Subject: Sealed servo for our cleaning robots

Hello,

We build small cleaning robots that work in and around water, and we need a sealed high-torque servo to swing their tool arms. We expect to use 1,200 a year.

It should turn through 180° and reach 180 kg·cm (17.7 N·m) at stall. It must also hold a lasting load of 6 kg on a 100 mm arm, and turn at 130°/s or faster without load. Some of our linkages pull on a horn only 25 mm long, and the shaft has to take that side force at full stall torque. Play at the horn may be 1° at most. The servo must know its angle at switch-on without a search move. The arm may sink when power is off.

Our horns have the 8 mm, 25-tooth servo spline and an M3 centre screw. The top of the servo comes up through a 66 × 35 mm opening in our bracket, with four M5 bolts around it on 77 × 22 mm. With everything that sticks out except the cable, it may be 100 mm long and 90 mm high. It may weigh 450 g.

Supply is 12.8 V, with 70 W at peak. The command is the usual pulse, 500 to 2,500 µs for 180°. Power and signal share one round 5.6 mm cable, which must leave at one end of the servo. Protection is to be IP67.

The maker is a precision engineering firm. In house or through regular suppliers it has moulding, sheet metal work, casting, printing, machining, gear cutting, sintering, heat treatment, grinding, surface finishing and circuit assembly, and it buys standard parts from catalogues.

Please send us a design with a check against each of these points.

Kind regards

---

## What a 25 mm horn does to the shaft

Stall torque on the shortest horn gives 17.7 / 0.025 = 708 N across the spline. The lasting load is 6 × 9.81 × 0.1 = 5.9 N·m, a third of stall. The bracket opening passes a case of 64 × 33 mm with 1 mm to spare on each side. With walls of about 2 mm, the gears get a chamber 29 mm wide.

## Motor beside the shaft, gears above the motor

| Choice | Taken | Alternative, and why it loses |
|---|---|---|
| Layout | Motor upright beside the output shaft, spur gears on top | Planetary gears in line: motor, board with plugs, output bearings and spline use about 80 of the 90 mm. That leaves 10 mm for three stages, and the motor covers the shaft end that the angle sensor needs |
| Gear type | Spur | Worm: at 40% efficiency, this motor and ratio need 17.7 / (252 × 0.0191 × 0.40) = 9.2 A, or 16.5 V across 1.8 Ω. We have 12.8 V |
| Stages | Four | Three of 6.3:1: on 17.5 mm centres the last wheel has a 30.2 mm pitch diameter. The widest case that the opening passes has about 30 mm inside, with nothing left for the tooth tips |
| Case | Aluminium, milled | Stainless: the case pieces, about 164 g in aluminium, would weigh some 480 g. Die casting: dies for 1,200 sets a year, pores that may leak, and the seats still need machining |

The motor is a bought 28 × 35 mm brushless type, 500 rpm/V and 1.8 Ω. Its winding sits in the stator, so heat passes straight into a close 28.1 mm pocket. Seven grooves along both sides and the motor end add cooling surface.

The torque constant is 0.0191 N·m/A. Stall takes 4.7 A if the gears reach 78% efficiency and 6.3 A at 58%. Each servo's current limit is set in that span at final test. A lasting 5.9 N·m takes 1.6 to 2.1 A, or 4 to 8 W in the winding.

## Four meshes on four axes

| Mesh | Teeth | Module | Face, mm | Centres, mm |
|---|---|---|---|---|
| Motor to gear 1 | 12:84 | 0.3 | 1.6 | 14.4 |
| Gear 1 to gear 2 | 18:57 | 0.4 | 1.8 | 15 |
| Gear 2 to gear 3 | 12:48 | 0.5 | 4.1 | 15 |
| Gear 3 to output | 13:37 | 0.7 | 7.5 | 17.5 |

The ratio is 252:1. Gears 1 and 3 share a fixed 5 mm pin. Gear 2 sits almost over the motor, so its lower bush stands on a raised seat above the motor pinion, and its wheel is a bell over that seat. The first wheel runs in an undercut below the bush and clears the output shaft by 0.25 mm.

The last mesh carries 17,700 / 12.95 = 1,367 N, or 1,508 N along the 25° line of action. One tooth pair at the pitch point sees 0.418 √(1,508 × 206,000 / (7.5 × 1.42)) ≈ 2,250 MPa. With load sharing I estimate 2,150, against 2,400 allowed at stall for case-hardened steel. Softer gears are ruled out.

A hob can't run out between a small pinion and a large wheel beside it. These pinions are therefore turned smaller at one end and then hobbed full length. The wheel's toothed hole takes the torque there, and a ground counterbore centres it.

## Output shaft: bearings, spline and seal

Two bearings 23.2 mm apart straddle the output wheel. The teeth put 740 N on the upper one and 770 N on the lower. The side force at the horn adds 708 × 34.5 / 23.2 = 1,053 N above and 345 N below, so the worst loads are 1,800 and 1,120 N. A full-complement 608 above has a static rating of 2,100 N, and a 627 below has 1,370 N.

The spline root is 7.1 mm across, round the M3 hole. Torsion there is 259 MPa, and the spline is left tough, not case-hardened.

An 8 × 1.5 mm ring seals the shaft in a closed 10.5 mm groove, squeezed 16%. The spline flutes end about 0.7 mm above the ring's centre, so it runs on plain, nickel-plated shaft. One ring seals each case joint. The case screws and dowels lie outside these rings and need no seals. The cable has an M10 gland.

## Sensing, board and leads

A magnet on a stem below the output shaft faces an absolute angle chip, 1.2 mm away. It reads the output directly, so the angle is known at switch-on. A fixed tube keeps leads off the turning stem.

One board lies under the motor and the electronics bay. A silicone pad takes the MOSFETs' heat into the bottom cover. The supply, phase and Hall leads end in three plugs. The two power plugs have different keys and can't be swapped. No lead crosses a moving joint.

## Pieces at 1,200 a year

| Piece | Material | Process, and what it asks of the shape |
|---|---|---|
| Top case, middle case, bottom cover | Aluminium 6061-T6 | Milled and anodised. Round inner corners; the gear seats of each case are cut in one set-up |
| Output gear | 16MnCr5 | Turned, hobbed, case-hardened, ground, nickel-plated on spline and ring land. Everything beside the wheel is smaller than its tooth roots |
| Three pinions | 16MnCr5 | Turned, hobbed, hardened, ground |
| Three wheels, motor pinion | 16MnCr5 | Turned, broached, hobbed, hardened. Through holes for the broach; the wheels' counterbores are ground |
| Bushes | Phosphor bronze | Turned, reamed |
| Magnet stem, lead guard | Aluminium 6061-T6 | Turned |
| Control board | FR4 | Etched, four layers, reflowed |
| Thermal pad, insulator | Silicone, PET | Die-cut |
| Motor, bearings, shim, pin, magnet, rings, gland, plugs, chips, screws, dowels | – | Bought |

## Building and opening it

1. Fit gland and cable to the empty middle case, then guard, dowels, lower bush and lower bearing.
2. Slide gear 1 into the undercut and press the pin through it. Insert the motor from below and screw it to the deck from above.
3. Drop in gear 2, the output gear and gear 3, with grease.
4. Lower the top case over a sleeve that protects the shaft ring from the spline. A shim behind the upper bearing sets the end play.
5. Plug in the leads with the board beside the case, screw it on and close the cover.

Four screws open the board side and leave the gear chamber's joint closed.

## Check against the brief

| Target | Verdict |
|---|---|
| 17.7 N·m at stall | To be tested; by calculation it takes 4.7 to 6.3 A |
| 6 kg at 100 mm, lasting | Teeth met: about 1,240 of 1,500 MPa. Motor temperature to be tested |
| 130°/s | Met: 6,140 rpm / 252 gives 146°/s |
| Side force, 25 mm horn | Bearings met: 1,800 of 2,100 N and 1,120 of 1,370 N. Case joint to be load-tested. Shaft at the spline root: with 60 MPa of bending, √(60² + 3 × 259²) = 453 MPa, against about 600 MPa core yield; the notch under repeated stalls is still to be worked out |
| 180° travel, pulse command | The gears have no stop and allow it; firmware to be tested |
| Play of 1° | Estimated 0.7°; to be tested |
| Angle at switch-on | Met: the chip is absolute over 360° and reads the output |
| Spline, M3 screw, bracket, cable | Met in size: 25 teeth, 7.9 mm over them; M3, 6 mm deep; 64 × 33 mm case, holes on 77 × 22 mm; 5.6 mm cable at one end. Spline fit to be tried on a horn |
| 100 × 90 mm | Met: 90.4 mm over ear and gland, 78.3 mm high |
| 450 g | Met: about 400 g |
| 12.8 V, 70 W | At stall, 40 W in the winding at 78% efficiency and 71 W at 58%. Turning under full torque with no cap, it would draw up to 12.8 × 4.7 = 60 W or 12.8 × 6.3 = 81 W. Missed with the least efficient gears; to be tested. The controller therefore caps the supply at 70 W, which slows the arm under full load, and final test rejects any servo that needs more than that for 17.7 N·m with its motor warm, since hot copper resists more. If the gears prove that poor, the ratio must rise, to 6,140 × 6 / 130 = 283:1 at most, which cuts the 71 W to 56 W |
| IP67 | To be tested; at the worst sizes and largest side load, the shaft ring keeps an estimated 5% squeeze |
| 1,200 a year | No piece needs a mould or casting die; machine hours for 3,600 case pieces and 9,600 gears have yet to be worked out |

These weak spots stay open:

- The last two meshes and both output bearings have little margin at stall. Uneven load across the last teeth may add 25% at most, as (2,400 / 2,150)² = 1.25; this must be calculated before release.
- Hardening after hobbing moves the teeth, so some play must stay.
- There is no brake and no end stop. Travel depends on firmware. The buyer must say whether the arm has stops; if not, it needs them.
- There is no fuse inside. The robot must fuse the supply at 7.5 A and cut it in an emergency, which the buyer has yet to confirm.
- Full stall heats the motor far beyond its lasting load, so it must be brief. A jammed arm can make the case hot enough to burn, so the controller drops to the current of the lasting load, a third of stall, when the motor's thermistor reaches a limit still to be found by test. The lasting load's 8 W may by itself make the case too hot to touch, so a hot-surface sign is milled 0.3 mm deep into the top, which comes up through the bracket. The sign only warns: the case temperature must be measured, and if it is too hot, a guard agreed with the buyer.

design.py (build123d, millimetres) builds the pieces and their assembly, and ends with product, the parts list, where each made piece names the folder of its shop programs. Its other words: bodies: what moves as one, the first standing still; joins: how the copies of a body hold; joints: a tree, each at 0 in the pose drawn; couples: gears, screws, belts and cables; cables: drawn only; order: each copy with the way it comes from, and how far; show: about six seconds of the product at work; yearly: how many are made in a year; spec: the ratings, loads, sizes and flows of such a product; drives: what moves each axis; tools: tool points with their payload. Part 1 of 2:

FILE: design.py
"""Sealed 180 kg cm brushless servo: milled case, four spur stages, magnetic angle sensor."""

import math
from collections import namedtuple

from build123d import *


# ---- Case. Its three pieces share one origin, the middle of the bottom face.
LENGTH, WIDTH, CORNER_R = 64, 33, 2.5
LOWER_SEAM, UPPER_SEAM, TOP, PAD_TOP, BOSS_TOP = 5, 42.5, 67, 68.3, 70.8
BREAK, SEAM_BREAK = 0.3, 0.2  # lead-ins and broken edges
OUTPUT_X = 16.5
SCREW_X, SCREW_Y, SCREW_D, SCREW_PITCH, SCREW_HOLE = 29.3, 13.6, 2.5, 0.45, 2.7
RELIEF_R, UPPER_RELIEF, LOWER_RELIEF = 2.8, 63.4, 2.5  # corner pockets and their floors
LEDGE_BREAK, LEDGE_RUNOUT = 0.2, 0.6  # the bevel of the upper floors ends short of the pocket walls
UPPER_SCREW, LOWER_SCREW = 25, 8  # lengths
SCREWS = [(sx * SCREW_X, sy * SCREW_Y) for sx, sy in ((1, 1), (-1, 1), (-1, -1), (1, -1))]

# ---- Top case
EAR_SPAN, EAR_BOTTOM, EAR_TOP, EAR_R, EAR_BREAK, EAR_FILLET = 89, 49, 53, 3, 0.4, 1
MOUNT_X, MOUNT_Y, MOUNT_D = 77, 22, 5.5  # four M5 bolts on 77 x 22
EDGE_BEVEL = 1.2
PAD_R, PAD_END, PAD_END_R, PAD_TAPER, PAD_BEVEL = 12, -28.5, 5, 5.5, 0.7
RAMP_START, RAMP_DROP = -21, 1.1
BOSS_D, BOSS_BEVEL, BOSS_FILLET, BOSS_BORE, BOSS_MOUTH = 17, 0.6, 0.5, 8.2, 9.3
SEAL_Z, SEAL_GROOVE_D, SEAL_GROOVE, SHAFT_CORD = 68.85, 10.5, 1.8, 1.5  # closed groove of the 8 x 1.5 shaft ring: 16% squeeze, 80% fill
MARK_X, MARK_D, MARK_DEPTH = 29.2, 1.1, 0.3  # two index dots on the centre line
SIGN_AT, SIGN_R, SIGN_STROKE = (-7, -2.2), 9, 0.8  # hot-surface sign on the pad, as deep as the dots
SIGN_BAR, SIGN_WAVES, SIGN_PITCH, SIGN_SWAY = (7, -2.3), (-0.7, 2.1), 1.9, 0.25  # length and height of its bar; ends, pitch and sway of its waves
CEILING, DECK_PLAY = 60.2, 0.05  # gear chamber
ROOF_POCKET, ROOF_POCKET_AT = (26, 8, 5.3), (-6.5, 9.8)  # two pockets that lighten its roof
REBATE_WIDTH, REBATE_DEPTH = 0.8, 1.3  # for the 1 mm upper case ring

# ---- Middle case
GROOVES, GROOVE_FIRST, GROOVE_PITCH = 7, 10.5, 4.07
GROOVE_WIDTH, GROOVE_FLARE, FLARE_START, FLARE_RUN = 1.1, 0.8, 23, 1.5
GROOVE_DEPTH, GROOVE_DEEP, DEEP_END = 0.8, 1.3, 19  # depths
GROOVE_CUTTER = 16  # the grooves run out on this circle
GLAND_Z, GLAND_THREAD, GLAND_PITCH = 19.5, 10, 1  # M10 x 1 port
DECK, DECK_LENGTH, DECK_WIDTH = 44, 60, 29  # raised gear deck
TOWER_D, TOWER_TOP, TOWER_BORE = 12.4, 50.5, 7  # seat of gear 2 above the motor pinion
SLOT_D, SLOT_TOP = 26.2, 46  # room for the first wheel under that seat
MOTOR_POCKET, PILOT_DEPTH = 28.1, 1.7
BAY_START, BAY_END, BAY_WIDTH, BAY_R, BAY_TOP = 1.2, 23.8, 27.6, 5.5, 34  # electronics bay
WINDOW_WIDTH = 14  # way for the motor leads, as high as the bay
WELL_D, WELL_DEPTH, WELLS = 5, 31, [(-2, 11.2), (-2, -11.2)]  # lighten the webs between motor pocket and bay
MOTOR_SCREW_Y, MOTOR_SCREW_HOLE, MOTOR_SPOT_D, MOTOR_SPOT_DEPTH = 9.5, 3.4, 6, 1.6
POST_D, POSTS = 5.4, [(-1.5, 10.5), (-1.5, -10.5), (26, 0)]  # carry the board and centre the cover
BOARD_SCREW_D, BOARD_SCREW_PITCH, BOARD_SCREW = 2, 0.4, 5
CASE_TAP, UPPER_TAP, POST_TAP, TAP_RUNOUT = 6.3, 5, 4.6, 0.9  # thread depths
DOWEL_D, DOWEL_LENGTH, DOWEL_DEPTH, DOWELS = 2, 6, 3.5, [(25.5, 14), (-25.5, -14)]
DOWEL_TIGHT, DOWEL_FREE = 2, 2.03  # reamed H7 for an m6 dowel, and one size over

# ---- Bottom cover, inside
FLOOR = 1.2
RING_LENGTH, RING_WIDTH, RING_R, CORD = 60.8, 29.8, 11, 1  # centre line of the lower case ring
RING_GROOVE, RING_DEPTH, POCKET_INSET = 1.5, 0.75, 1.6
STEP_X, STEP_R, STEP_TOP = -24.4, 3, 2.7  # a step across the motor end: on a cover turned round it lands on a board screw and keeps the joint 1.3 open

# ---- Gear train, all case-hardened to 60 HRC
# Flanks at stall and at rated torque: last stage 2,150 and 1,240 MPa, third stage 2,110 and 1,220; the steel bears 2,400 and 1,500.
Gear = namedtuple("Gear", "module teeth shift angle addendum", defaults=(20, 1))
MOTOR_PINION, WHEEL_1 = Gear(0.3, 12, 0.5, addendum=0.9), Gear(0.3, 84, -0.5)
PINION_1, WHEEL_2 = Gear(0.4, 18, 0.6), Gear(0.4, 57, -0.6)
PINION_2, WHEEL_3 = Gear(0.5, 12, 0.45, 25, 0.9), Gear(0.5, 48, -0.45, 25)
PINION_3, OUTPUT_WHEEL = Gear(0.7, 13, 0.5, 25, 0.9), Gear(0.7, 37, -0.5, 25)
BACKLASH = 0.02  # taken off every tooth
STAGES = [(MOTOR_PINION, WHEEL_1), (PINION_1, WHEEL_2), (PINION_2, WHEEL_3), (PINION_3, OUTPUT_WHEEL)]
RATIOS = [wheel.teeth / pinion.teeth for pinion, wheel in STAGES]  # 252:1 in all
DISTANCES = [pinion.module * (pinion.teeth + wheel.teeth) / 2 for pinion, wheel in STAGES]
CENTRE_X = OUTPUT_X - DISTANCES[3]
GEAR_2_X = CENTRE_X - DISTANCES[2]
MOTOR_X = CENTRE_X - DISTANCES[0]
FACE_1, FACE_2, FACE_3, FACE_4 = 1.6, 1.8, 4.1, 7.5
THRUST_D, THRUST = 6.4, 0.15  # plain collars on which gears 1 and 3 stand; together they have 0.15 of end play
GEAR_1_Z, PINION_1_LENGTH, PINION_3_LENGTH = DECK + THRUST, 3.75, 11.85
GEAR_3_TOP = GEAR_1_Z + PINION_1_LENGTH + THRUST + PINION_3_LENGTH
WHEEL_2_Z, PINION_2_Z, STUB_2_LENGTH, PINION_2_TOP = 46, 51, 4.5, GEAR_3_TOP
BELL_BORE, BELL_D, BELL_WEB, BELL_HUB = 13.4, 16.4, 1.5, 11
# Each wheel is driven by its pinion's shortened teeth and centred by a ground counterbore on their tips
STUB_1, STUB_2, STUB_3 = (7.5, 6.9), (6.4, 5.5), (9.8, 8.4)  # toothed hole, over and between its teeth
PILOT_1, PILOT_2, PILOT_3 = (7.8, 0.7), (6.7, 1.5), (10.3, 1.5)  # counterbore and its depth
STUB_PLAY, FLANK_PLAY, PILOT_PRESS, PILOT_LEAD, GEAR_BREAK, ROOT_R = 0.1, 0.05, 0.02, 0.1, 0.15, 0.5
# The centre pin stands still, pressed into the deck and steadied by the roof; gears 1 and 3 run on it in grease.
# At stall: 33 MPa in the bore of gear 3, 70 and 50 MPa in the two seats, 390 MPa of bending that doesn't revolve.
PIN_D, PIN_LENGTH, PIN_BREAK, PIN_TIGHT, PIN_FREE, PIN_SEAT, PIN_SOCKET = 5, 25, 0.6, 4.97, 5.02, 3.3, 6
JOURNAL_2_D, JOURNAL_2_SHOULDER, JOURNAL_2_LENGTH, JOURNAL_PLAY = 4, 5, 3.8, 0.01
BUSH_BORE, BUSH_D, BUSH_LENGTH, BUSH_PRESS = 4.03, 8, 4, 0.03  # for gear 2, 31 MPa at stall; pressing closes the bore by 0.015
PLAY_UNDER_2, PLAY_OVER_2, OUTPUT_END_PLAY = 0.05, 0.1, 0.05
# Output bearings: a 608 with a full ring of 11 balls, 2,100 N static, and a 627, 1,370 N. At stall the teeth put 740 and 770 N on them.
# A 100 mm horn raises that to 1,000 and 860 N, the shortest horn allowed, 25 mm (710 N across the spline), to 1,800 and 1,120 N.
UPPER_BEARING, LOWER_BEARING, BEARING_CORNER = (8, 22, 7), (7, 22, 7), 0.3
OUTPUT_SHIM = (16, 21.9, 0.15)  # behind the upper outer ring; its thickness is picked to leave the end play
BEARING_PRESS = 0.005  # M6 seats for the outer rings
UPPER_SEAT, LOWER_SEAT = (UPPER_BEARING[1] - BEARING_PRESS, UPPER_BEARING[2] + OUTPUT_SHIM[2]), (LOWER_BEARING[1] - BEARING_PRESS, LOWER_BEARING[2])
LOWER_RELIEF_D, RELIEF_DEPTH = 19, 1  # clear of the lower inner ring

# ---- Output shaft: the upper bearing's seat and the shaft ring's land are ground in one plunge, with no groove
SPLINE, SHAFT_TOP, SPLINE_BEVEL = Gear(0.3, 25, 0.6, 25, 0.07), 78.3, 0.5  # 8 mm 25T servo spline, 7.9 over and 7.1 under its teeth
SPLINE_FROM, SPLINE_HOB, FLUTE_FLAT = 72.1, 16, 0.1
LAND_TOP, LAND_TAPER = 69.5, 0.3  # end of the ground diameter, and the lead-in for ring and bearing
NICKEL = 0.01  # on spline and ring land
LAND_D, LAND_BOTTOM = UPPER_BEARING[0] - JOURNAL_PLAY - 2 * NICKEL, CEILING + UPPER_BEARING[2]  # once plated, the land has the seat's size and the bearing slips over it
HORN_THREAD, HORN_PITCH, HORN_TAP, HORN_DRILL, HORN_MOUTH = 3, 0.5, 6, 7.5, 3.7  # M3 horn screw, depth
HORN_Z, SHORTEST_HORN = 75, 25
OUTPUT_WHEEL_Z, SHANK_D, COLLAR_D = 48.1, 9, 10  # the abutments that the 627 and the 608 ask for
SHAFT_BOTTOM, COLLAR_TOP = DECK - LOWER_BEARING[2], CEILING - OUTPUT_END_PLAY

# ---- Motor, sensor and board
MOTOR_D, MOTOR_LENGTH, MOTOR_FACE = 28, 35, 40.2
MOTOR_BOSS_D, MOTOR_BOSS, MOTOR_SHAFT_D, MOTOR_SHAFT = 10, 1.5, 2, 5.8
MOTOR_PINION_Z, MOTOR_PINION_LENGTH, MOTOR_PINION_BORE = 42.2, 3.8, 1.65
MOTOR_FLAT, PINION_BOND = 0.85, 0.04  # the shaft's flat, from its axis, and the gap for adhesive
ROTOR_D, ROTOR_LENGTH, AIR_GAP = 14, 24, 0.3
MAGNET_D, MAGNET_H, MAGNET_Z = 5, 2.5, 7
STEM_D, STEM_HEAD_D, STEM_HEAD, STEM_PLUG_D, STEM_PLUG, STEM_POCKET, STEM_CENTRE, BOND = 5, 6.6, 4, 4, 5, 2, 1.5, 0.04  # the head passes through the lower bearing
GUARD_D, GUARD_BORE, GUARD_FLANGE_D, GUARD_FLANGE, GUARD_PRESS, GUARD_BOTTOM = 9, 7.4, 10.6, 0.6, 0.03, 6.2  # keeps the leads off stem and magnet
BOARD_Z, BOARD_T, BOARD_INSET, BOARD_HOLE = 3, 1.2, 2, 2.2
BOARD_TOP = BOARD_Z + BOARD_T
BRIDGE_X, HIGH_SIDE_Y, LOW_SIDE_Y, MOSFET, MOSFET_H = (-7.5, -14, -20.5), 2.6, -2, 3.3, 1
SUPPLY_SOCKET, PHASE_SOCKET, HALL_SOCKET = (16.5, 10), (8.5, -10), (18.4, -7.4)
SOCKET_PITCH, SOCKET_HOLE, SOCKET_H, PLUG_TOP = 2.5, 1.2, 9.6, 15
SOCKET_PEG = (-1.25, -1.34, 1.3)  # place and hole of the polarising peg
SOCKET_TAIL = 0.55  # the tails come 3.5 long and are cropped to this below the board after soldering, which leaves 1 over the insulator
SUPPLY_KEY, PHASE_KEY, KEY_WIDTH = -2.2, 2.2, 1  # the black and the natural housings are keyed on opposite sides and don't mate
HALL_SOCKET_H, HALL_PLUG_TOP, PLUG_GRIP = 4.25, 6.3, 0.04
THERMAL_PAD, THERMAL_PAD_R, PAD_RECESS, PAD_ROOM = (19, 10, 1.5), 2.5, 0.4, 0.2
THERMAL_PAD_AT = (BRIDGE_X[1], (HIGH_SIDE_Y + LOW_SIDE_Y) / 2)
INSULATOR, INSULATOR_R, INSULATOR_X = (21, 25, 0.25), 2, 12

# ---- Gland and cable
GLAND_AF, GLAND_HEX, GLAND_STUD, GLAND_NECK_D, GLAND_NECK, GLAND_BORE = 13, 3.2, 5, 10.5, 11, 6.5
NUT_AF, NUT_START, NUT_HEX_START, NUT_HEX_END, NUT_END, NUT_COLLAR_D = 14, 4.8, 6.4, 11.6, 13.9, 13.6
INSERT_D, INSERT_START, NUT_LIP = 8.4, 7, 1
GLAND_BLEND, GLAND_THREAD_GROOVE = 0.6, 0.3
GLAND_TURN, CABLE_D, CABLE_END, CABLE_DROOP = 12, 5.6, 56, 1.9
CORE_D, CORE_PITCH, HALL_LEAD_D, LEAD_BEND = 1.5, 1.7, 1.8, 3.05  # 20 AWG cores and a six-core lead; bend radius in diameters
MOTOR_LEADS_Z, HALL_LEAD_Y = 9, -3.6  # where they leave the motor
SUPPLY_LOOP, SUPPLY_LOOP_Z = (22.4, -11.5, 2.6), 31.3  # the slack lies along three walls under the roof of the bay
PHASE_LOOP_Y, PHASE_LOOP_Z, HALL_LOOP_X, HALL_LOOP_Z = 11, (18.2, 27.4), 4.3, 32.9

UP = (Align.CENTER, Align.CENTER, Align.MIN)
DOWN = (Align.CENTER, Align.CENTER, Align.MAX)


# ---- Sketches and profiles

def level(z):
    return Plane.XY.offset(z)


def tip_radius(gear):
    return gear.module * (gear.teeth / 2 + gear.shift + gear.addendum)


def root_radius(gear):
    return gear.module * (gear.teeth / 2 + gear.shift - 1.25)


def gear_outline(gear, thinned=BACKLASH):
    """Involute teeth with round roots; the first tooth points along +X."""
    module, teeth, shift, alpha = gear.module, gear.teeth, gear.shift, math.radians(gear.angle)
    base, tip, root = module * teeth / 2 * math.cos(alpha), tip_radius(gear), root_radius(gear)
    foot = max(base, root + 0.22 * module)
    thickness = module * (math.pi / 2 + 2 * shift * math.tan(alpha)) - thinned

    def flank(radius):
        roll = math.acos(base / radius)
        return math.degrees(thickness / (module * teeth) + math.tan(alpha) - alpha - math.tan(roll) + roll)

    def at(radius, turn):
        return Vector(radius, 0).rotate(Axis.Z, turn)

    radii, pitch, edges = [foot + (tip - foot) * k / 4 for k in range(5)], 360 / teeth, []
    for turn in (k * pitch for k in range(teeth)):
        edges += [Edge.make_spline([at(r, turn - flank(r)) for r in radii]),
                  Edge.make_three_point_arc(at(tip, turn - flank(tip)), at(tip, turn), at(tip, turn + flank(tip))),
                  Edge.make_spline([at(r, turn + flank(r)) for r in reversed(radii)]),
                  Edge.make_three_point_arc(at(foot, turn + flank(foot)), at(root, turn + pitch / 2), at(foot, turn + pitch - flank(foot)))]
    return Face(Wire(edges))


def toothed_hole(pinion, stub):
    """The hole of a wheel, which takes the shortened teeth of its pinion."""
    with BuildSketch() as hole:
        add(gear_outline(pinion, thinned=BACKLASH - FLANK_PLAY))
        Circle(stub[0] / 2, mode=Mode.INTERSECT)
        Circle(stub[1] / 2)
    return hole.sketch


def flatted_hole():
    """The D hole of the motor pinion."""
    with BuildSketch() as hole:
        Circle((MOTOR_SHAFT_D + PINION_BOND) / 2)
        split(bisect_by=Plane.YZ.offset(MOTOR_FLAT + PINION_BOND / 2), keep=Keep.BOTTOM)
    return hole.sketch


def section(points):
    """Half section of a round piece from (radius, height) points."""
    with BuildSketch(Plane.XZ) as half:
        with BuildLine():
            Polyline(*points, close=True)
        make_face()
    return half.sketch


def sleeve(bore, outside, length, edge, z=0):
    """Section points of a ring with all four edges broken."""
    a, b, top = bore / 2, outside / 2, z + length
    return [(a + edge, z), (b - edge, z), (b, z + edge), (b, top - edge), (b - edge, top), (a + edge, top), (a, top - edge), (a, z + edge)]


def seat(x, y, z, steps, way, lead=BREAK):
    """A stepped bore with a lead-in, entered at z and running up (1) or down (-1); steps are (diameter, depth)."""
    points, depth = [(0, 0), (steps[0][0] / 2 + lead, 0)], lead
    for d, end in steps:
        points += [(d / 2, depth), (d / 2, end)]
        depth = end
    return Pos(x, y, z) * Solid.revolve(section([(r, way * h) for r, h in points + [(0, depth)]]).face(), 360, Axis.Z)


def tapped(d, pitch, depth):
    return [(d, depth), (d - pitch, depth + TAP_RUNOUT)]


def case_outline():
    with BuildSketch() as outline:
        RectangleRounded(LENGTH, WIDTH, CORNER_R)
    return outline.sketch


def ear_outline():
    with BuildSketch() as outline:
        RectangleRounded(EAR_SPAN, WIDTH, EAR_R)
    return outline.sketch


def deck_outline(grow=0):
    with BuildSketch() as outline:
        SlotOverall(DECK_LENGTH + 2 * grow, DECK_WIDTH + 2 * grow)
    return outline.sketch


def ring_outline(inset=0):
    with BuildSketch() as outline:
        RectangleRounded(RING_LENGTH - 2 * inset, RING_WIDTH - 2 * inset, RING_R - inset)
    return outline.sketch


def floor_outline():
    """The floor of the cover's pocket, up to the step."""
    with BuildSketch() as outline:
        add(ring_outline(POCKET_INSET))
        split(bisect_by=Plane.YZ.offset(STEP_X))
        fillet(outline.vertices().group_by(Axis.X)[0], STEP_R)
    return outline.sketch


def bay_outline():
    with BuildSketch() as outline:
        with Locations(((BAY_START + BAY_END) / 2, 0)):
            RectangleRounded(BAY_END - BAY_START, BAY_WIDTH, BAY_R)
    return outline.sketch


def corner_reliefs(inset=0):
    """Four pockets round the screw heads, open to both sides."""
    with BuildSketch() as reliefs:
        with Locations([(x + math.copysign(RELIEF_R, x), y + math.copysign(RELIEF_R, y)) for x, y in SCREWS]):
            RectangleRounded(4 * RELIEF_R - 2 * inset, 4 * RELIEF_R - 2 * inset, RELIEF_R - inset)
    return reliefs.sketch


def pad_outline():
    taper = math.radians(PAD_TAPER)
    x, y = OUTPUT_X - PAD_R * math.sin(taper), PAD_R * math.cos(taper)
    end = y - (x - PAD_END) * math.tan(taper)
    with BuildSketch() as outline:
        with BuildLine():
            Polyline((x, y), (PAD_END, end), (PAD_END, -end), (x, -y))
            ThreePointArc((x, -y), (OUTPUT_X + PAD_R, 0), (x, y))
        make_face()
        fillet(outline.vertices().group_by(Axis.X)[0], PAD_END_R)
    return outline.sketch


def hot_surface_sign():
    """Three waves of heat over a bar, in a triangle that points along +Y."""
    def triangle(radius):
        return [(radius * math.cos(math.radians(turn)), radius * math.sin(math.radians(turn))) for turn in (90, 210, 330)]

    half, (low, high) = SIGN_STROKE / 2, SIGN_WAVES
    with BuildSketch() as sign:
        Polygon(*triangle(SIGN_R), align=None)
        fillet(sign.vertices(), half)
        Polygon(*triangle(SIGN_R - 2 * SIGN_STROKE), align=None, mode=Mode.SUBTRACT)
        with Locations((0, SIGN_BAR[1])):
            SlotOverall(SIGN_BAR[0], SIGN_STROKE)
        for x in (-SIGN_PITCH, 0, SIGN_PITCH):
            path = [(x + sway, low + (high - low) * k / 4) for k, sway in enumerate((0, SIGN_SWAY, 0, -SIGN_SWAY, 0))]
            with BuildLine():
                Spline(*[(px + half, y) for px, y in path])
                ThreePointArc((x + half, high), (x, high + half), (x - half, high))
                Spline(*[(px - half, y) for px, y in reversed(path)])
                ThreePointArc((x - half, low), (x, low - half), (x + half, low))
            make_face()
    return sign.sketch


def flare_centre():
    """Where the groove cutter stands as its cut begins to widen at FLARE_START."""
    return FLARE_START + math.sqrt(GROOVE_DEPTH * (GROOVE_CUTTER - GROOVE_DEPTH))


def cooling_groove():
    """One groove on z = 0: along both sides and round the motor end, deeper in the middle and wider at the ends."""
    reach, corner_x, corner_y = GROOVE_CUTTER / 2 - GROOVE_DEPTH, LENGTH / 2 - CORNER_R, WIDTH / 2 - CORNER_R
    with BuildSketch() as band:
        RectangleRounded(LENGTH + 2, WIDTH + 2, CORNER_R + 1)
        RectangleRounded(LENGTH - 2 * GROOVE_DEPTH, WIDTH - 2 * GROOVE_DEPTH, CORNER_R - GROOVE_DEPTH, mode=Mode.SUBTRACT)
        with Locations((LENGTH / 2, 0)):
            Rectangle(2 * CORNER_R, 2 * corner_y, mode=Mode.SUBTRACT)  # the gland's seat stays flat
        with Locations((LENGTH / 2 + reach, corner_y), (LENGTH / 2 + reach, -corner_y)):
            Circle(GROOVE_CUTTER / 2)
    with BuildPart() as groove:
        extrude(band.sketch, GROOVE_WIDTH + GROOVE_FLARE)
        with Locations((0, 0, GROOVE_WIDTH)):
            Box(2 * corner_x, 2 * WIDTH, GROOVE_FLARE, align=UP, mode=Mode.SUBTRACT)
        for side in (1, -1):
            with BuildSketch():
                with Locations((0, side * (WIDTH / 2 + GROOVE_CUTTER / 2 - GROOVE_DEEP))):
                    SlotCenterToCenter(2 * DEEP_END, GROOVE_CUTTER)
            extrude(amount=GROOVE_WIDTH)
            for end in (1, -1):
                y = side * (WIDTH / 2 + reach)
                wall, start = y - side * GROOVE_CUTTER / 2, end * flare_centre()
                with BuildSketch(level(GROOVE_WIDTH), mode=Mode.PRIVATE) as flare:
                    with BuildLine():
                        ThreePointArc((start, wall), (start - end * GROOVE_CUTTER / 2, y), (start, 2 * y - wall))
                        Polyline((start, 2 * y - wall), (end * corner_x, 2 * y - wall), (end * corner_x, wall), (start, wall))
                    make_face()
                ramp = Solid.extrude(flare.sketch.face(), (end * FLARE_RUN, 0, GROOVE_FLARE))
                add(ramp & Solid.make_box(2 * corner_x, 2 * WIDTH, 2 * GROOVE_PITCH, Plane(origin=(-corner_x, -WIDTH, 0))))
    return groove.part


def rim(part, z):
    """The outer edges of the largest level face at height z."""
    return part.faces().filter_by(Plane.XY).filter_by_position(Axis.Z, z - 0.01, z + 0.01).sort_by(SortBy.AREA)[-1].outer_wire().edges()


# ---- Case

def make_top_case():
    with BuildPart() as ears:
        extrude(level(EAR_BOTTOM) * ear_outline(), EAR_TOP - EAR_BOTTOM)
        chamfer(rim(ears, EAR_TOP), EAR_BREAK)
    with BuildPart() as ear_roots:
        extrude(level(EAR_BOTTOM) * case_outline(), -2 * EAR_FILLET)
        with Locations((0, 0, EAR_BOTTOM)):
            Box(EAR_SPAN, 2 * WIDTH, EAR_FILLET, align=UP)
        fillet(ear_roots.faces().filter_by(Plane.XY).sort_by(Axis.Z)[1].inner_wires()[0].edges(), EAR_FILLET)
        Box(EAR_SPAN, WIDTH, EAR_BOTTOM, align=UP, mode=Mode.INTERSECT)
    with BuildPart() as pad:
        extrude(level(TOP) * pad_outline(), PAD_TOP - TOP)
        chamfer(rim(pad, PAD_TOP), PAD_BEVEL)
        with BuildSketch(Plane.XZ):
            Polygon((RAMP_START, PAD_TOP), (PAD_END, PAD_TOP), (PAD_END, PAD_TOP - RAMP_DROP), align=None)
        extrude(amount=PAD_R, both=True, mode=Mode.SUBTRACT)
        with Locations((OUTPUT_X, 0, PAD_TOP)):
            Cylinder(BOSS_D / 2, BOSS_TOP - PAD_TOP, align=UP)
        chamfer(rim(pad, BOSS_TOP), BOSS_BEVEL)
        fillet(pad.faces().filter_by(Plane.XY).sort_by(Axis.Z)[-2].inner_wires()[0].edges(), BOSS_FILLET)
    with BuildPart() as ledge:
        extrude(level(UPPER_RELIEF) * case_outline(), -2 * LEDGE_BREAK)
        chamfer(rim(ledge, UPPER_RELIEF), LEDGE_BREAK)
    with BuildPart() as ledge_bevels:
        extrude(level(UPPER_RELIEF) * corner_reliefs(LEDGE_RUNOUT), -2 * LEDGE_BREAK)
        add(ledge.part, mode=Mode.SUBTRACT)
    with BuildPart() as case:
        extrude(level(UPPER_SEAM) * case_outline(), TOP - UPPER_SEAM)
        extrude(level(UPPER_RELIEF) * corner_reliefs(), TOP - UPPER_RELIEF, mode=Mode.SUBTRACT)
        chamfer(rim(case, UPPER_SEAM), SEAM_BREAK)
        chamfer(rim(case, TOP), BREAK)
        with BuildSketch(Plane.YZ):
            with Locations((WIDTH / 2, TOP), (-WIDTH / 2, TOP)):
                RegularPolygon(EDGE_BEVEL, 4)
        extrude(amount=LENGTH / 2, both=True, mode=Mode.SUBTRACT)
        add(ledge_bevels.part, mode=Mode.SUBTRACT)
        add([ears.part, ear_roots.part, pad.part])
        # gear chamber, with a rebate for the case ring
        extrude(level(UPPER_SEAM) * deck_outline(REBATE_WIDTH), REBATE_DEPTH, mode=Mode.SUBTRACT)
        chamfer(case.faces().sort_by(Axis.Z)[0].inner_wires()[0].edges(), SEAM_BREAK)
        extrude(level(UPPER_SEAM) * deck_outline(DECK_PLAY), CEILING - UPPER_SEAM, mode=Mode.SUBTRACT)
        with BuildSketch(level(CEILING)):
            with Locations(ROOF_POCKET_AT, (ROOF_POCKET_AT[0], -ROOF_POCKET_AT[1])):
                SlotOverall(*ROOF_POCKET[:2])
        extrude(amount=ROOF_POCKET[2], mode=Mode.SUBTRACT)
        # seats of bearing, pin and bush, and the bore with the groove for the shaft ring
        add([seat(OUTPUT_X, 0, CEILING, [UPPER_SEAT], 1),
             seat(OUTPUT_X, 0, CEILING + UPPER_SEAT[1], [(BOSS_BORE, BOSS_TOP - CEILING)], 1, SEAM_BREAK),
             seat(OUTPUT_X, 0, BOSS_TOP, [(BOSS_BORE, 1)], -1, (BOSS_MOUTH - BOSS_BORE) / 2),
             seat(CENTRE_X, 0, CEILING, [(PIN_FREE, PIN_SOCKET)], 1),
             seat(GEAR_2_X, 0, CEILING, [(BUSH_D, BUSH_LENGTH)], 1)], mode=Mode.SUBTRACT)
        with Locations((OUTPUT_X, 0, SEAL_Z)):
            Cylinder(SEAL_GROOVE_D / 2, SEAL_GROOVE, mode=Mode.SUBTRACT)
        add([seat(x, y, UPPER_SEAM, [(DOWEL_FREE, DOWEL_DEPTH)], 1, SEAM_BREAK) for x, y in DOWELS], mode=Mode.SUBTRACT)
        with Locations(SCREWS):
            Cylinder(SCREW_HOLE / 2, TOP, align=UP, mode=Mode.SUBTRACT)
        with Locations((0, 0, EAR_TOP)):
            with GridLocations(MOUNT_X, MOUNT_Y, 2, 2):
                CounterSinkHole(MOUNT_D / 2, MOUNT_D / 2 + BREAK, EAR_TOP - EAR_BOTTOM, 90)
        with Locations((MARK_X, 0, TOP), (-MARK_X, 0, TOP)):
            Hole(MARK_D / 2, MARK_DEPTH)
        extrude(Pos(*SIGN_AT, PAD_TOP) * hot_surface_sign(), -MARK_DEPTH, mode=Mode.SUBTRACT)
    return case.part


def make_middle_case():
    groove = cooling_groove()
    with BuildPart() as case:
        extrude(level(LOWER_SEAM) * case_outline(), UPPER_SEAM - LOWER_SEAM)
        chamfer(rim(case, LOWER_SEAM) + rim(case, UPPER_SEAM), SEAM_BREAK)
        extrude(level(UPPER_SEAM) * deck_outline(), DECK - UPPER_SEAM)
        chamfer(rim(case, DECK), SEAM_BREAK)
        with Locations([(0, 0, GROOVE_FIRST + k * GROOVE_PITCH) for k in range(GROOVES)]):
            add(groove, mode=Mode.SUBTRACT)
        # raised seat of gear 2, undercut for the first wheel
        with Locations((GEAR_2_X, 0, DECK)):
            Cylinder(TOWER_D / 2, TOWER_TOP - DECK, align=UP)
        chamfer(rim(case, TOWER_TOP), SEAM_BREAK)
        with Locations((CENTRE_X, 0, DECK)):
            Cylinder(SLOT_D / 2, SLOT_TOP - DECK, align=UP, mode=Mode.SUBTRACT)
        # board posts, motor pocket, electronics bay and the window between them
        with Locations([(x, y, BOARD_TOP) for x, y in POSTS]):
            Cylinder(POST_D / 2, LOWER_SEAM - BOARD_TOP, align=UP)
        add([seat(MOTOR_X, 0, BOARD_TOP, [(MOTOR_POCKET, MOTOR_FACE - BOARD_TOP)], 1, LOWER_SEAM + SEAM_BREAK - BOARD_TOP),
             seat(MOTOR_X, 0, MOTOR_FACE, [(MOTOR_BOSS_D, PILOT_DEPTH)], 1)], mode=Mode.SUBTRACT)
        extrude(bay_outline(), BAY_TOP, mode=Mode.SUBTRACT)
        Box(2 * BAY_R, WINDOW_WIDTH, BAY_TOP, align=UP, mode=Mode.SUBTRACT)
        # seats of bearing, lead guard, pin and bush
        add([seat(OUTPUT_X, 0, DECK, [LOWER_SEAT, (LOWER_RELIEF_D, LOWER_SEAT[1] + RELIEF_DEPTH)], -1),
             seat(OUTPUT_X, 0, SHAFT_BOTTOM - RELIEF_DEPTH, [(GUARD_D, SHAFT_BOTTOM - BAY_TOP)], -1),
             seat(CENTRE_X, 0, DECK, [(PIN_TIGHT, PIN_SEAT)], -1, SEAM_BREAK),
             seat(GEAR_2_X, 0, TOWER_TOP, [(BUSH_D, BUSH_LENGTH), (TOWER_BORE, TOWER_TOP - MOTOR_FACE)], -1)], mode=Mode.SUBTRACT)
        with Locations((MOTOR_X, MOTOR_SCREW_Y, DECK), (MOTOR_X, -MOTOR_SCREW_Y, DECK)):
            CounterBoreHole(MOTOR_SCREW_HOLE / 2, MOTOR_SPOT_D / 2, MOTOR_SPOT_DEPTH, DECK - MOTOR_FACE)
        with Locations([(x, y, DECK) for x, y in WELLS]):
            Hole(WELL_D / 2, WELL_DEPTH)
        # tapped and reamed holes
        add([seat(x, y, UPPER_SEAM, tapped(SCREW_D, SCREW_PITCH, UPPER_TAP), -1, 0.1) for x, y in SCREWS]
            + [seat(x, y, LOWER_SEAM, tapped(SCREW_D, SCREW_PITCH, CASE_TAP), 1, 0.1) for x, y in SCREWS]
            + [seat(x, y, BOARD_TOP, tapped(BOARD_SCREW_D, BOARD_SCREW_PITCH, POST_TAP), 1, 0.1) for x, y in POSTS]
            + [seat(x, y, UPPER_SEAM, [(DOWEL_TIGHT, DOWEL_DEPTH)], -1, SEAM_BREAK) for x, y in DOWELS], mode=Mode.SUBTRACT)
        with Locations(Plane.YZ.offset(LENGTH / 2)):
            with Locations((0, GLAND_Z)):
                Hole(GLAND_THREAD / 2, LENGTH / 2 - BAY_END + 1)
    return case.part


def make_bottom_cover():
    with BuildPart() as cover:
        extrude(case_outline(), LOWER_SEAM)
        extrude(corner_reliefs(), LOWER_RELIEF, mode=Mode.SUBTRACT)
        chamfer(rim(cover, 0) + rim(cover, LOWER_SEAM), SEAM_BREAK)
        extrude(level(STEP_TOP) * ring_outline(POCKET_INSET), LOWER_SEAM, mode=Mode.SUBTRACT)
        extrude(level(FLOOR) * floor_outline(), STEP_TOP - FLOOR, mode=Mode.SUBTRACT)
        chamfer(cover.faces().sort_by(Axis.Z)[-1].inner_wires()[0].edges(), SEAM_BREAK)
        with BuildSketch(level(FLOOR)):
            with Locations(THERMAL_PAD_AT):
                RectangleRounded(THERMAL_PAD[0] + 2 * PAD_ROOM, THERMAL_PAD[1] + 2 * PAD_ROOM, THERMAL_PAD_R + PAD_ROOM)
        extrude(amount=-PAD_RECESS, mode=Mode.SUBTRACT)
        groove = ring_outline(-RING_GROOVE / 2) - ring_outline(RING_GROOVE / 2)
        extrude(level(LOWER_SEAM) * groove, -RING_DEPTH, mode=Mode.SUBTRACT)
        with Locations(SCREWS):
            Cylinder(SCREW_HOLE / 2, LOWER_SEAM, align=UP, mode=Mode.SUBTRACT)
    return cover.part


# ---- Gears: each is a turned blank, less its tooth gaps. Pinions and wheels stand on z = 0.

def output_profile():
    """Outside of the output gear shaft, from its lower end up."""
    low, seat_r, wheel = (LOWER_BEARING[0] - JOURNAL_PLAY) / 2, (UPPER_BEARING[0] - JOURNAL_PLAY) / 2, tip_radius(OUTPUT_WHEEL)
    under, over, spline = OUTPUT_WHEEL_Z, OUTPUT_WHEEL_Z + FACE_4, tip_radius(SPLINE)
    points = [(low - BREAK, SHAFT_BOTTOM), (low, SHAFT_BOTTOM + BREAK), (low, DECK), (SHANK_D / 2, DECK), (SHANK_D / 2, under),
              (wheel - GEAR_BREAK, under), (wheel, under + GEAR_BREAK), (wheel, over - GEAR_BREAK), (wheel - GEAR_BREAK, over),
              (COLLAR_D / 2, over), (COLLAR_D / 2, COLLAR_TOP), (seat_r, COLLAR_TOP),
              (seat_r, LAND_BOTTOM - BEARING_CORNER), (LAND_D / 2, LAND_BOTTOM), (LAND_D / 2, LAND_TOP),
              (spline, LAND_TOP + LAND_TAPER), (spline, SHAFT_TOP - SPLINE_BEVEL), (spline - SPLINE_BEVEL, SHAFT_TOP)]
    return [(r, z - SHAFT_BOTTOM) for r, z in points]


def pinion_profile(gear, length, stub=None, pilot=None, stub_length=0):
    """Outside of a pinion whose lower end is turned down in two steps to take a wheel."""
    tip = tip_radius(gear)
    if not stub:
        return [(tip - GEAR_BREAK, 0), (tip, GEAR_BREAK), (tip, length - GEAR_BREAK), (tip - GEAR_BREAK, length)]
    short, ground, step = (stub[0] - STUB_PLAY) / 2, (pilot[0] + PILOT_PRESS) / 2, stub_length - pilot[1]
    return [(short - GEAR_BREAK, 0), (short, GEAR_BREAK), (short, step), (ground, step + ground - short), (ground, stub_length),
            (tip, stub_length), (tip, length - GEAR_BREAK), (tip - GEAR_BREAK, length)]


def first_pinion_profile():
    return [(THRUST_D / 2, -THRUST), (THRUST_D / 2, 0), *pinion_profile(PINION_1, PINION_1_LENGTH, STUB_1, PILOT_1, FACE_1)]


def third_pinion_profile():
    collar, length = THRUST_D / 2, PINION_3_LENGTH
    return [(collar, -THRUST), (collar, 0), *pinion_profile(PINION_3, length, STUB_3, PILOT_3, FACE_3), (collar, length), (collar, length + THRUST)]


def second_pinion_profile():
    journal, shoulder = (JOURNAL_2_D - JOURNAL_PLAY) / 2, JOURNAL_2_SHOULDER / 2
    low, high = TOWER_TOP + PLAY_UNDER_2 - PINION_2_Z, CEILING - PLAY_OVER_2 - PINION_2_Z
    start, end = low - JOURNAL_2_LENGTH, high + JOURNAL_2_LENGTH
    return [(journal - BREAK, start), (journal, start + BREAK), (journal, low), (shoulder, low), (shoulder, 0),
            *pinion_profile(PINION_2, PINION_2_TOP - PINION_2_Z, STUB_2, PILOT_2, STUB_2_LENGTH),
            (shoulder, PINION_2_TOP - PINION_2_Z), (shoulder, high), (journal, high), (journal, end - BREAK), (journal - BREAK, end)]


def bell_profile():
    """Outside of the second wheel, a bell that clears the raised bearing seat."""
    web, top = PINION_2_Z - WHEEL_2_Z + BELL_WEB, PINION_2_Z + STUB_2_LENGTH - WHEEL_2_Z
    return [*pinion_profile(WHEEL_2, FACE_2), (BELL_D / 2, FACE_2), (BELL_D / 2, web - BREAK), (BELL_D / 2 - BREAK, web),
            (BELL_HUB / 2, web), (BELL_HUB / 2, top - BREAK), (BELL_HUB / 2 - BREAK, top)]


def with_bore(outside, bore=0, edge=GEAR_BREAK):
    """Closes an outside profile along the axis, or along a bore with broken edges."""
    bottom, top, r = outside[0][1], outside[-1][1], bore / 2
    inside = [(r + edge, top), (r, top - edge), (r, bottom + edge), (r + edge, bottom)] if bore else [(0, top), (0, bottom)]
    return section(outside + inside)


def tooth_gaps(gear, bottom, top):
    """What the hob takes away between two heights."""
    ring = Face(Wire.make_circle(tip_radius(gear) + 1), [gear_outline(gear).outer_wire()])
    return Solid.extrude(level(bottom) * ring, (0, 0, top - bottom))


def spline_flute():
    """One flute of the spline, on +X: straight from the shaft's end, then out along the circle of the hob."""
    root, hob, turn = root_radius(SPLINE), SPLINE_HOB / 2, SPLINE_FROM - SHAFT_BOTTOM
    depth, top = 2.25 * SPLINE.module, SHAFT_TOP - SHAFT_BOTTOM + 1
    mouth = FLUTE_FLAT / 2 + depth * math.tan(math.radians(SPLINE.angle))
    with BuildPart() as flute:
        with BuildSketch(level(turn)) as vee:
            Polygon((root, -FLUTE_FLAT / 2), (root + depth, -mouth), (root + depth, mouth), (root, FLUTE_FLAT / 2), align=None)
        extrude(amount=top - turn)
        revolve(vee.sketch, Axis((root + hob, 0, turn), (0, -1, 0)), 30)
    return flute.part


def make_output_gear():
    wheel_z, top, flute = OUTPUT_WHEEL_Z - SHAFT_BOTTOM, SHAFT_TOP - SHAFT_BOTTOM, spline_flute()
    with BuildPart() as shaft:
        revolve(with_bore(output_profile()), Axis.Z)
        wheel_faces = shaft.faces().filter_by(Plane.XY).sort_by(SortBy.AREA)[-2:]
        fillet([face.inner_wires()[0].edge() for face in wheel_faces], ROOT_R)
        shoulders = [shaft.faces().filter_by(Plane.XY).sort_by_distance((0, 0, z - SHAFT_BOTTOM))[0] for z in (DECK, COLLAR_TOP)]
        fillet([face.inner_wires()[0].edge() for face in shoulders], BEARING_CORNER)
        add(tooth_gaps(OUTPUT_WHEEL, wheel_z - 1, wheel_z + FACE_4 + 1), mode=Mode.SUBTRACT)
        with PolarLocations(0, SPLINE.teeth, 180 / SPLINE.teeth):
            add(flute, mode=Mode.SUBTRACT)
        add(seat(0, 0, top, [(HORN_THREAD, HORN_TAP), (HORN_THREAD - HORN_PITCH, HORN_DRILL)], -1, (HORN_MOUTH - HORN_THREAD) / 2), mode=Mode.SUBTRACT)
        add(seat(0, 0, 0, [(STEM_PLUG_D, STEM_PLUG + 0.5)], 1), mode=Mode.SUBTRACT)
    return shaft.part


def make_motor_pinion():
    with BuildPart() as pinion:
        revolve(with_bore(pinion_profile(MOTOR_PINION, MOTOR_PINION_LENGTH), MOTOR_PINION_BORE), Axis.Z)
        add(tooth_gaps(MOTOR_PINION, -1, MOTOR_PINION_LENGTH + 1), mode=Mode.SUBTRACT)
        extrude(flatted_hole(), MOTOR_PINION_LENGTH, mode=Mode.SUBTRACT)
    return pinion.part


def make_first_pinion():
    with BuildPart() as pinion:
        revolve(with_bore(first_pinion_profile(), PIN_FREE), Axis.Z)
        add(tooth_gaps(PINION_1, -1, PINION_1_LENGTH + 1), mode=Mode.SUBTRACT)
    return pinion.part


def make_second_pinion():
    with BuildPart() as pinion:
        revolve(with_bore(second_pinion_profile()), Axis.Z)
        add(tooth_gaps(PINION_2, -1, PINION_2_TOP - PINION_2_Z + 1), mode=Mode.SUBTRACT)
    return pinion.part


def make_third_pinion():
    with BuildPart() as pinion:
        revolve(with_bore(third_pinion_profile(), PIN_FREE), Axis.Z)
        add(tooth_gaps(PINION_3, -1, PINION_3_LENGTH + 1), mode=Mode.SUBTRACT)
    return pinion.part


def make_first_wheel():
    with BuildPart() as wheel:
        revolve(with_bore(pinion_profile(WHEEL_1, FACE_1), STUB_1[1]), Axis.Z)
        add(tooth_gaps(WHEEL_1, -1, FACE_1 + 1), mode=Mode.SUBTRACT)
        add(seat(0, 0, FACE_1, [PILOT_1], -1, PILOT_LEAD), mode=Mode.SUBTRACT)
        extrude(toothed_hole(PINION_1, STUB_1), FACE_1, mode=Mode.SUBTRACT)
    return wheel.part


def make_second_wheel():
    with BuildPart() as wheel:
        revolve(with_bore(bell_profile(), STUB_2[1]), Axis.Z)
        shoulders = wheel.faces().filter_by(Plane.XY).sort_by(Axis.Z)[1:3]
        fillet([face.inner_wires()[0].edge() for face in shoulders], ROOT_R)
        add(seat(0, 0, bell_profile()[-1][1], [PILOT_2], -1, PILOT_LEAD), mode=Mode.SUBTRACT)
        add(seat(0, 0, 0, [(BELL_BORE, PINION_2_Z - WHEEL_2_Z)], 1), mode=Mode.SUBTRACT)
        add(tooth_gaps(WHEEL_2, -1, FACE_2 + 1), mode=Mode.SUBTRACT)
        extrude(toothed_hole(PINION_2, STUB_2), bell_profile()[-1][1], mode=Mode.SUBTRACT)
    return wheel.part


def make_third_wheel():
    with BuildPart() as wheel:
        revolve(with_bore(pinion_profile(WHEEL_3, FACE_3), STUB_3[1]), Axis.Z)
        add(tooth_gaps(WHEEL_3, -1, FACE_3 + 1), mode=Mode.SUBTRACT)
        add(seat(0, 0, FACE_3, [PILOT_3], -1, PILOT_LEAD), mode=Mode.SUBTRACT)
        extrude(toothed_hole(PINION_3, STUB_3), FACE_3, mode=Mode.SUBTRACT)
    return wheel.part


# ---- Other made pieces

def make_bush():
    with BuildPart() as bush:
        revolve(section(sleeve(BUSH_BORE, BUSH_D + BUSH_PRESS, BUSH_LENGTH, SEAM_BREAK)), Axis.Z)
    return bush.part


def stem_profile():
    """Outside of the magnet stem, from the mouth of the magnet's pocket up."""
    head, plug = STEM_HEAD_D / 2, (STEM_PLUG_D - BOND) / 2
    shoulder = SHAFT_BOTTOM - (MAGNET_Z + MAGNET_H - STEM_POCKET)
    return [(head - SEAM_BREAK, 0), (head, SEAM_BREAK), (head, STEM_HEAD), (STEM_D / 2, STEM_HEAD + head - STEM_D / 2), (STEM_D / 2, shoulder),
            (plug, shoulder), (plug, shoulder + STEM_PLUG - BREAK), (plug - BREAK, shoulder + STEM_PLUG)]


def make_magnet_stem():
    with BuildPart() as stem:
        revolve(with_bore(stem_profile()), Axis.Z)
        add(seat(0, 0, 0, [(MAGNET_D + BOND, STEM_POCKET)], 1, SEAM_BREAK), mode=Mode.SUBTRACT)
        with Locations((0, 0, stem_profile()[-1][1])):
            Cone(0, STEM_CENTRE / 2, STEM_CENTRE / 2, align=DOWN, mode=Mode.SUBTRACT)  # for the tailstock
    return stem.part


def guard_profile():
    """Outside of the lead guard, from its lower end up: a slim tube, the length that is pressed in, and the flange."""
    tube, tight, flange = GUARD_D / 2 - 0.1, (GUARD_D + GUARD_PRESS) / 2, GUARD_FLANGE_D / 2
    start, seated = BAY_TOP - GUARD_BOTTOM, SHAFT_BOTTOM - RELIEF_DEPTH - GUARD_BOTTOM
    return [(tube - SEAM_BREAK, 0), (tube, SEAM_BREAK), (tube, start - 0.5), (tight, start), (tight, seated), (flange, seated),
            (flange, seated + GUARD_FLANGE - GEAR_BREAK), (flange - GEAR_BREAK, seated + GUARD_FLANGE)]


def make_lead_guard():
    with BuildPart() as guard:
        revolve(with_bore(guard_profile(), GUARD_BORE, SEAM_BREAK), Axis.Z)
    return guard.part


def make_control_board():
    with BuildPart() as board:
        with BuildSketch():
            add(ring_outline(BOARD_INSET))
            with Locations(POSTS):
                Circle(BOARD_HOLE / 2, mode=Mode.SUBTRACT)
            with Locations(Location(SUPPLY_SOCKET), Location(PHASE_SOCKET, 180)):
                with GridLocations(SOCKET_PITCH, 0, 3, 1):
                    Circle(SOCKET_HOLE / 2, mode=Mode.SUBTRACT)
                with Locations(SOCKET_PEG[:2]):
                    Circle(SOCKET_PEG[2] / 2, mode=Mode.SUBTRACT)
        extrude(amount=BOARD_T)
    return board.part


def make_thermal_pad():
    with BuildPart() as pad:
        with BuildSketch():
            RectangleRounded(*THERMAL_PAD[:2], THERMAL_PAD_R)
        extrude(amount=THERMAL_PAD[2])  # as cut; the MOSFETs squeeze it by a fifth
    return pad.part


def make_insulator():
    with BuildPart() as film:
        with BuildSketch():
            RectangleRounded(*INSULATOR[:2], INSULATOR_R)
        extrude(amount=INSULATOR[2])
    return film.part


# ---- Bought pieces

def make_motor_stator():
    """Can, winding, bearings and Hall sensors as one; the front face is on z = 0."""
    with BuildPart() as stator:
        Cylinder(MOTOR_D / 2, MOTOR_LENGTH, align=DOWN)
        Cylinder((MOTOR_BOSS_D - 0.03) / 2, MOTOR_BOSS, align=UP)
        chamfer(rim(stator, 0) + rim(stator, -MOTOR_LENGTH) + rim(stator, MOTOR_BOSS), BREAK)
        with Locations((0, 0, -MOTOR_LENGTH / 2)):
            Cylinder(ROTOR_D / 2 + AIR_GAP, ROTOR_LENGTH + 2 * AIR_GAP, mode=Mode.SUBTRACT)
        with Locations((0, 0, MOTOR_BOSS)):
            Cylinder(MOTOR_SHAFT_D / 2 + 0.02, MOTOR_LENGTH + MOTOR_BOSS - 1, align=DOWN, mode=Mode.SUBTRACT)
        with Locations((0, MOTOR_SCREW_Y), (0, -MOTOR_SCREW_Y)):
            Cylinder(1.5, 4.5, align=DOWN, mode=Mode.SUBTRACT)
    return stator.part


def make_motor_rotor():
    with BuildPart() as rotor:
        with Locations((0, 0, MOTOR_SHAFT)):
            Cylinder(MOTOR_SHAFT_D / 2, MOTOR_LENGTH + MOTOR_SHAFT - 1.5, align=DOWN)
        chamfer(rim(rotor, MOTOR_SHAFT), SEAM_BREAK)
        with Locations((0, 0, -MOTOR_LENGTH / 2)):
            Cylinder(ROTOR_D / 2, ROTOR_LENGTH)
        with Locations((MOTOR_FLAT, 0, MOTOR_PINION_Z - MOTOR_FACE)):
            Box(MOTOR_SHAFT_D, MOTOR_SHAFT_D, MOTOR_SHAFT, align=(Align.MIN, Align.CENTER, Align.MIN), mode=Mode.SUBTRACT)
    return rotor.part


def make_inner_ring(bore, outside, width):
    with BuildPart() as ring:
        revolve(section(sleeve(bore, bore + (outside - bore) / 3, width, BEARING_CORNER)), Axis.Z)
        with Locations((0, 0, width / 2)):
            Torus((bore + outside) / 4, (outside - bore) / 7 + 0.02, mode=Mode.SUBTRACT)
    return ring.part


def make_outer_ring(bore, outside, width):
    """The outer ring with the balls and cage, which lie a little behind its faces."""
    inner, rim_r, r = (bore + (outside - bore) / 3) / 2 + 0.05, outside / 2 - (outside - bore) / 8, outside / 2
    with BuildPart() as ring:
        revolve(section([(inner, 0.2), (rim_r, 0.2), (rim_r, 0), (r - 0.2, 0), (r, 0.2), (r, width - 0.2), (r - 0.2, width),
                         (rim_r, width), (rim_r, width - 0.2), (inner, width - 0.2)]), Axis.Z)
        with Locations((0, 0, width / 2)):
            Torus((bore + outside) / 4, (outside - bore) / 7)  # the balls as one ring
    return ring.part


def make_shim(bore, outside, thickness):
    with BuildPart() as shim:
        Cylinder(outside / 2, thickness, align=UP)
        Cylinder(bore / 2, thickness, align=UP, mode=Mode.SUBTRACT)
    return shim.part


def make_pin(d, length, edge=SEAM_BREAK):
    with BuildPart() as pin:
        Cylinder(d / 2, length, align=UP)
        chamfer(pin.edges().filter_by(GeomType.CIRCLE), edge)
    return pin.part


def make_cap_screw(d, length, head, key):
    with BuildPart() as screw:
        Cylinder(head / 2, d, align=UP)
        Cylinder(d / 2, length, align=DOWN)
        chamfer(rim(screw, d), d / 12)
        chamfer(rim(screw, -length), 0.12 * d)
        with BuildSketch(level(d)):
            RegularPolygon(key / 2, 6, major_radius=False)
        extrude(amount=-0.55 * d, mode=Mode.SUBTRACT)
    return screw.part


def make_board_screw():
    with BuildPart() as screw:
        revolve(with_bore([(0.76, -BOARD_SCREW), (1, 0.24 - BOARD_SCREW), (1, 0), (2, 0), (2, 0.72), (1.2, 1.6)]), Axis.Z)
        with BuildSketch(level(1.6)):
            Rectangle(2, 0.5)
            Rectangle(0.5, 2)
        extrude(amount=-0.95, mode=Mode.SUBTRACT)
    return screw.part


def make_o_ring(bore, cord):
    with BuildPart() as ring:
        Torus((bore + cord) / 2, cord / 2)  # drawn unsqueezed
    return ring.part


def make_case_ring(outline):
    """An O-ring as it lies along a case joint."""
    path = outline.face().outer_wire()
    with BuildPart() as ring:
        with BuildSketch(Plane(path @ 0, z_dir=path % 0)):
            Circle(CORD / 2)  # drawn unsqueezed
        sweep(path=path)
    return ring.part


def make_gland_body():
    """The face that bears on the case is on z = 0."""
    corner = GLAND_AF / math.sqrt(3)
    with BuildPart() as body:
        with BuildSketch():
            RegularPolygon(corner, 6)
        extrude(amount=GLAND_HEX)
        revolve(with_bore([(GLAND_AF / 2, 0), (corner, 0.5), (corner, GLAND_HEX - 0.7), (GLAND_AF / 2 - 0.2, GLAND_HEX)]), Axis.Z, mode=Mode.INTERSECT)
        Cylinder(GLAND_THREAD / 2, GLAND_STUD, align=DOWN)
        neck, blend = GLAND_NECK_D / 2, GLAND_HEX + GLAND_BLEND
        revolve(with_bore([(neck + GLAND_BLEND, GLAND_HEX), (neck, blend), (neck, blend + 0.2), (neck - GLAND_THREAD_GROOVE, blend + 0.5),
                           (neck, blend + 0.8), (neck, GLAND_NECK)]), Axis.Z)
        add(make_shim(GLAND_THREAD, GLAND_THREAD + 2.6 * CORD, RING_DEPTH), mode=Mode.SUBTRACT)
        add(seat(0, 0, GLAND_NECK, [(INSERT_D, GLAND_NECK - INSERT_START), (GLAND_BORE, GLAND_NECK + GLAND_STUD)], -1), mode=Mode.SUBTRACT)
    return body.part

def make_gland_nut():
    corner, collar = NUT_AF / math.sqrt(3), NUT_COLLAR_D / 2
    with BuildPart() as nut:
        with BuildSketch():
            RegularPolygon(corner, 6)
        extrude(amount=NUT_END)
        revolve(with_bore([(GLAND_NECK_D / 2 + 0.3, NUT_START), (collar, NUT_HEX_START - 0.4), (corner - 0.2, NUT_HEX_START + 0.4),
                           (corner - 0.2, NUT_HEX_END - 0.6), (collar, NUT_HEX_END), (collar, NUT_END - 0.5), (collar - 0.5, NUT_END)]), Axis.Z, mode=Mode.INTERSECT)
        Cylinder(GLAND_NECK_D / 2, NUT_END - NUT_LIP, align=UP, mode=Mode.SUBTRACT)
        Cylinder(GLAND_BORE / 2, NUT_END, align=UP, mode=Mode.SUBTRACT)
        with Locations(Plane.XZ.offset(NUT_AF / 2)):
            with Locations((0, NUT_HEX_END - 1.6)):
                Hole(0.45, 0.6)  # dimple
    return nut.part


def make_gland_insert():
    with BuildPart() as insert:
        revolve(section(sleeve(CABLE_D, INSERT_D, NUT_END - NUT_LIP - INSERT_START, SEAM_BREAK, INSERT_START)), Axis.Z)
    return insert.part


def make_power_socket(key):
    """Three pins in a row along X, with the latch ramp and the polarising peg on the -Y side, and the keyway at x = key on the other."""
    with BuildPart() as socket:
        with Locations((0, -0.85)):
            Box(8.4, 5.2, SOCKET_H, align=UP)
        with Locations((0, -4, SOCKET_H - 4)):
            Box(2.5, 1.2, 1.5, align=UP)
        with Locations((0, -0.85, 2.5)):
            Box(7, 3.8, SOCKET_H, align=UP, mode=Mode.SUBTRACT)
        with Locations((key, 1.4, 2.5)):
            Box(KEY_WIDTH + 0.2, 1, SOCKET_H, align=UP, mode=Mode.SUBTRACT)
        with GridLocations(SOCKET_PITCH, 0, 3, 1):
            Cylinder(SOCKET_HOLE / 2 - 0.05, BOARD_T + SOCKET_TAIL, align=DOWN)
        with Locations(SOCKET_PEG[:2]):
            Cylinder(SOCKET_PEG[2] / 2 - 0.05, BOARD_T, align=DOWN)
    return socket.part


def make_power_plug(key):
    with BuildPart() as plug:
        with Locations((0, -0.85, 2.5)):
            Box(7 + PLUG_GRIP, 3.8 + PLUG_GRIP, SOCKET_H - 2.5, align=UP)
        with Locations((key, 1.3, 2.5)):
            Box(KEY_WIDTH, 0.8, SOCKET_H - 2.5, align=UP)
        with Locations((0, -0.85, SOCKET_H)):
            Box(8.4, 5.2, PLUG_TOP - SOCKET_H, align=UP)
        with Locations((0, -4, SOCKET_H - 2.4)):
            Box(3, 1.1, 6, align=UP)  # latch
    return plug.part


def make_hall_socket():
    with BuildPart() as socket:
        Box(8, 2.9, HALL_SOCKET_H, align=UP)
        with Locations((0, 0, 1.3)):
            Box(7, 1.9, HALL_SOCKET_H, align=UP, mode=Mode.SUBTRACT)
    return socket.part


def make_hall_plug():
    with BuildPart() as plug:
        with Locations((0, 0, 1.3)):
            Box(7 + PLUG_GRIP, 1.9 + PLUG_GRIP, HALL_SOCKET_H - 1.3, align=UP)
        with Locations((0, 0, HALL_SOCKET_H)):
            Box(8, 2.8, HALL_PLUG_TOP - HALL_SOCKET_H, align=UP)
    return plug.part


def make_chip(length, width, height):
    with BuildPart() as chip:
        Box(length, width, height, align=UP)
    return chip.part


# ---- Places

def left_turn(right_turn, left, right):
    """The turn at which a gear meshes with its neighbour on the +X side."""
    return ((180 - right_turn) * right.teeth + 180) / left.teeth % (360 / left.teeth)


GEAR_2_TURN = left_turn(0, PINION_2, WHEEL_3)
GEAR_1_TURN = (180 + (180 - GEAR_2_TURN * WHEEL_2.teeth) / PINION_1.teeth) % (360 / PINION_1.teeth)
ROTOR_TURN = left_turn(GEAR_1_TURN, MOTOR_PINION, WHEEL_1)
GLAND = Location((LENGTH / 2, 0, GLAND_Z), (-90 - GLAND_TURN, 0, 0)) * Rot(0, 90, 0) * Rot(0, 0, 90)
SUPPLY_PLACE, PHASE_PLACE = Location((*SUPPLY_SOCKET, BOARD_TOP)), Location((*PHASE_SOCKET, BOARD_TOP), 180)
HALL_PLACE = Location((*HALL_SOCKET, BOARD_TOP))

if __name__ == "__main__":
    bush, dowel, mosfet = make_bush(), make_pin(DOWEL_D, DOWEL_LENGTH), make_chip(MOSFET, MOSFET, MOSFET_H)
    upper_screw, lower_screw = make_cap_screw(SCREW_D, UPPER_SCREW, 4.5, 2), make_cap_screw(SCREW_D, LOWER_SCREW, 4.5, 2)
    motor_screw, board_screw = make_cap_screw(3, 6, 5.5, 2.5), make_board_screw()
    assembly = Compound(children=[
        Location() * make_middle_case(),  # Middle case-1
        Location() * make_top_case(),  # Top case-1
        Location() * make_bottom_cover(),  # Bottom cover-1
        Location((OUTPUT_X, 0, SHAFT_BOTTOM)) * make_output_gear(),  # Output gear-1
        Location((CENTRE_X, 0, GEAR_3_TOP), (180, 0, 0)) * make_third_pinion(),  # Third pinion-1
        Location((CENTRE_X, 0, GEAR_3_TOP), (180, 0, 0)) * make_third_wheel(),  # Third wheel-1
        Location((GEAR_2_X, 0, PINION_2_Z), GEAR_2_TURN) * make_second_pinion(),  # Second pinion-1
        Location((GEAR_2_X, 0, WHEEL_2_Z), GEAR_2_TURN) * make_second_wheel(),  # Second wheel-1
        Location((CENTRE_X, 0, GEAR_1_Z), GEAR_1_TURN) * make_first_pinion(),  # First pinion-1
        Location((CENTRE_X, 0, GEAR_1_Z), GEAR_1_TURN) * make_first_wheel(),  # First wheel-1
        Location((MOTOR_X, 0, MOTOR_PINION_Z), ROTOR_TURN) * make_motor_pinion(),  # Motor pinion-1
        Location((MOTOR_X, 0, MOTOR_FACE)) * make_motor_stator(),  # Motor stator-1
        Location((MOTOR_X, 0, MOTOR_FACE), ROTOR_TURN) * make_motor_rotor(),  # Motor rotor-1
        Location((CENTRE_X, 0, DECK - PIN_SEAT)) * make_pin(PIN_D, PIN_LENGTH, PIN_BREAK),  # Centre pin-1
        Location((GEAR_2_X, 0, TOWER_TOP - BUSH_LENGTH)) * bush,  # Bush-1
        Location((GEAR_2_X, 0, CEILING)) * bush,  # Bush-2
        Location((OUTPUT_X, 0, CEILING + UPPER_BEARING[2])) * make_shim(*OUTPUT_SHIM),  # Output shim-1
        Location((OUTPUT_X, 0, CEILING)) * make_inner_ring(*UPPER_BEARING),  # Upper bearing inner ring-1
        Location((OUTPUT_X, 0, CEILING)) * make_outer_ring(*UPPER_BEARING),  # Upper bearing outer ring-1
        Location((OUTPUT_X, 0, SHAFT_BOTTOM)) * make_inner_ring(*LOWER_BEARING),  # Lower bearing inner ring-1
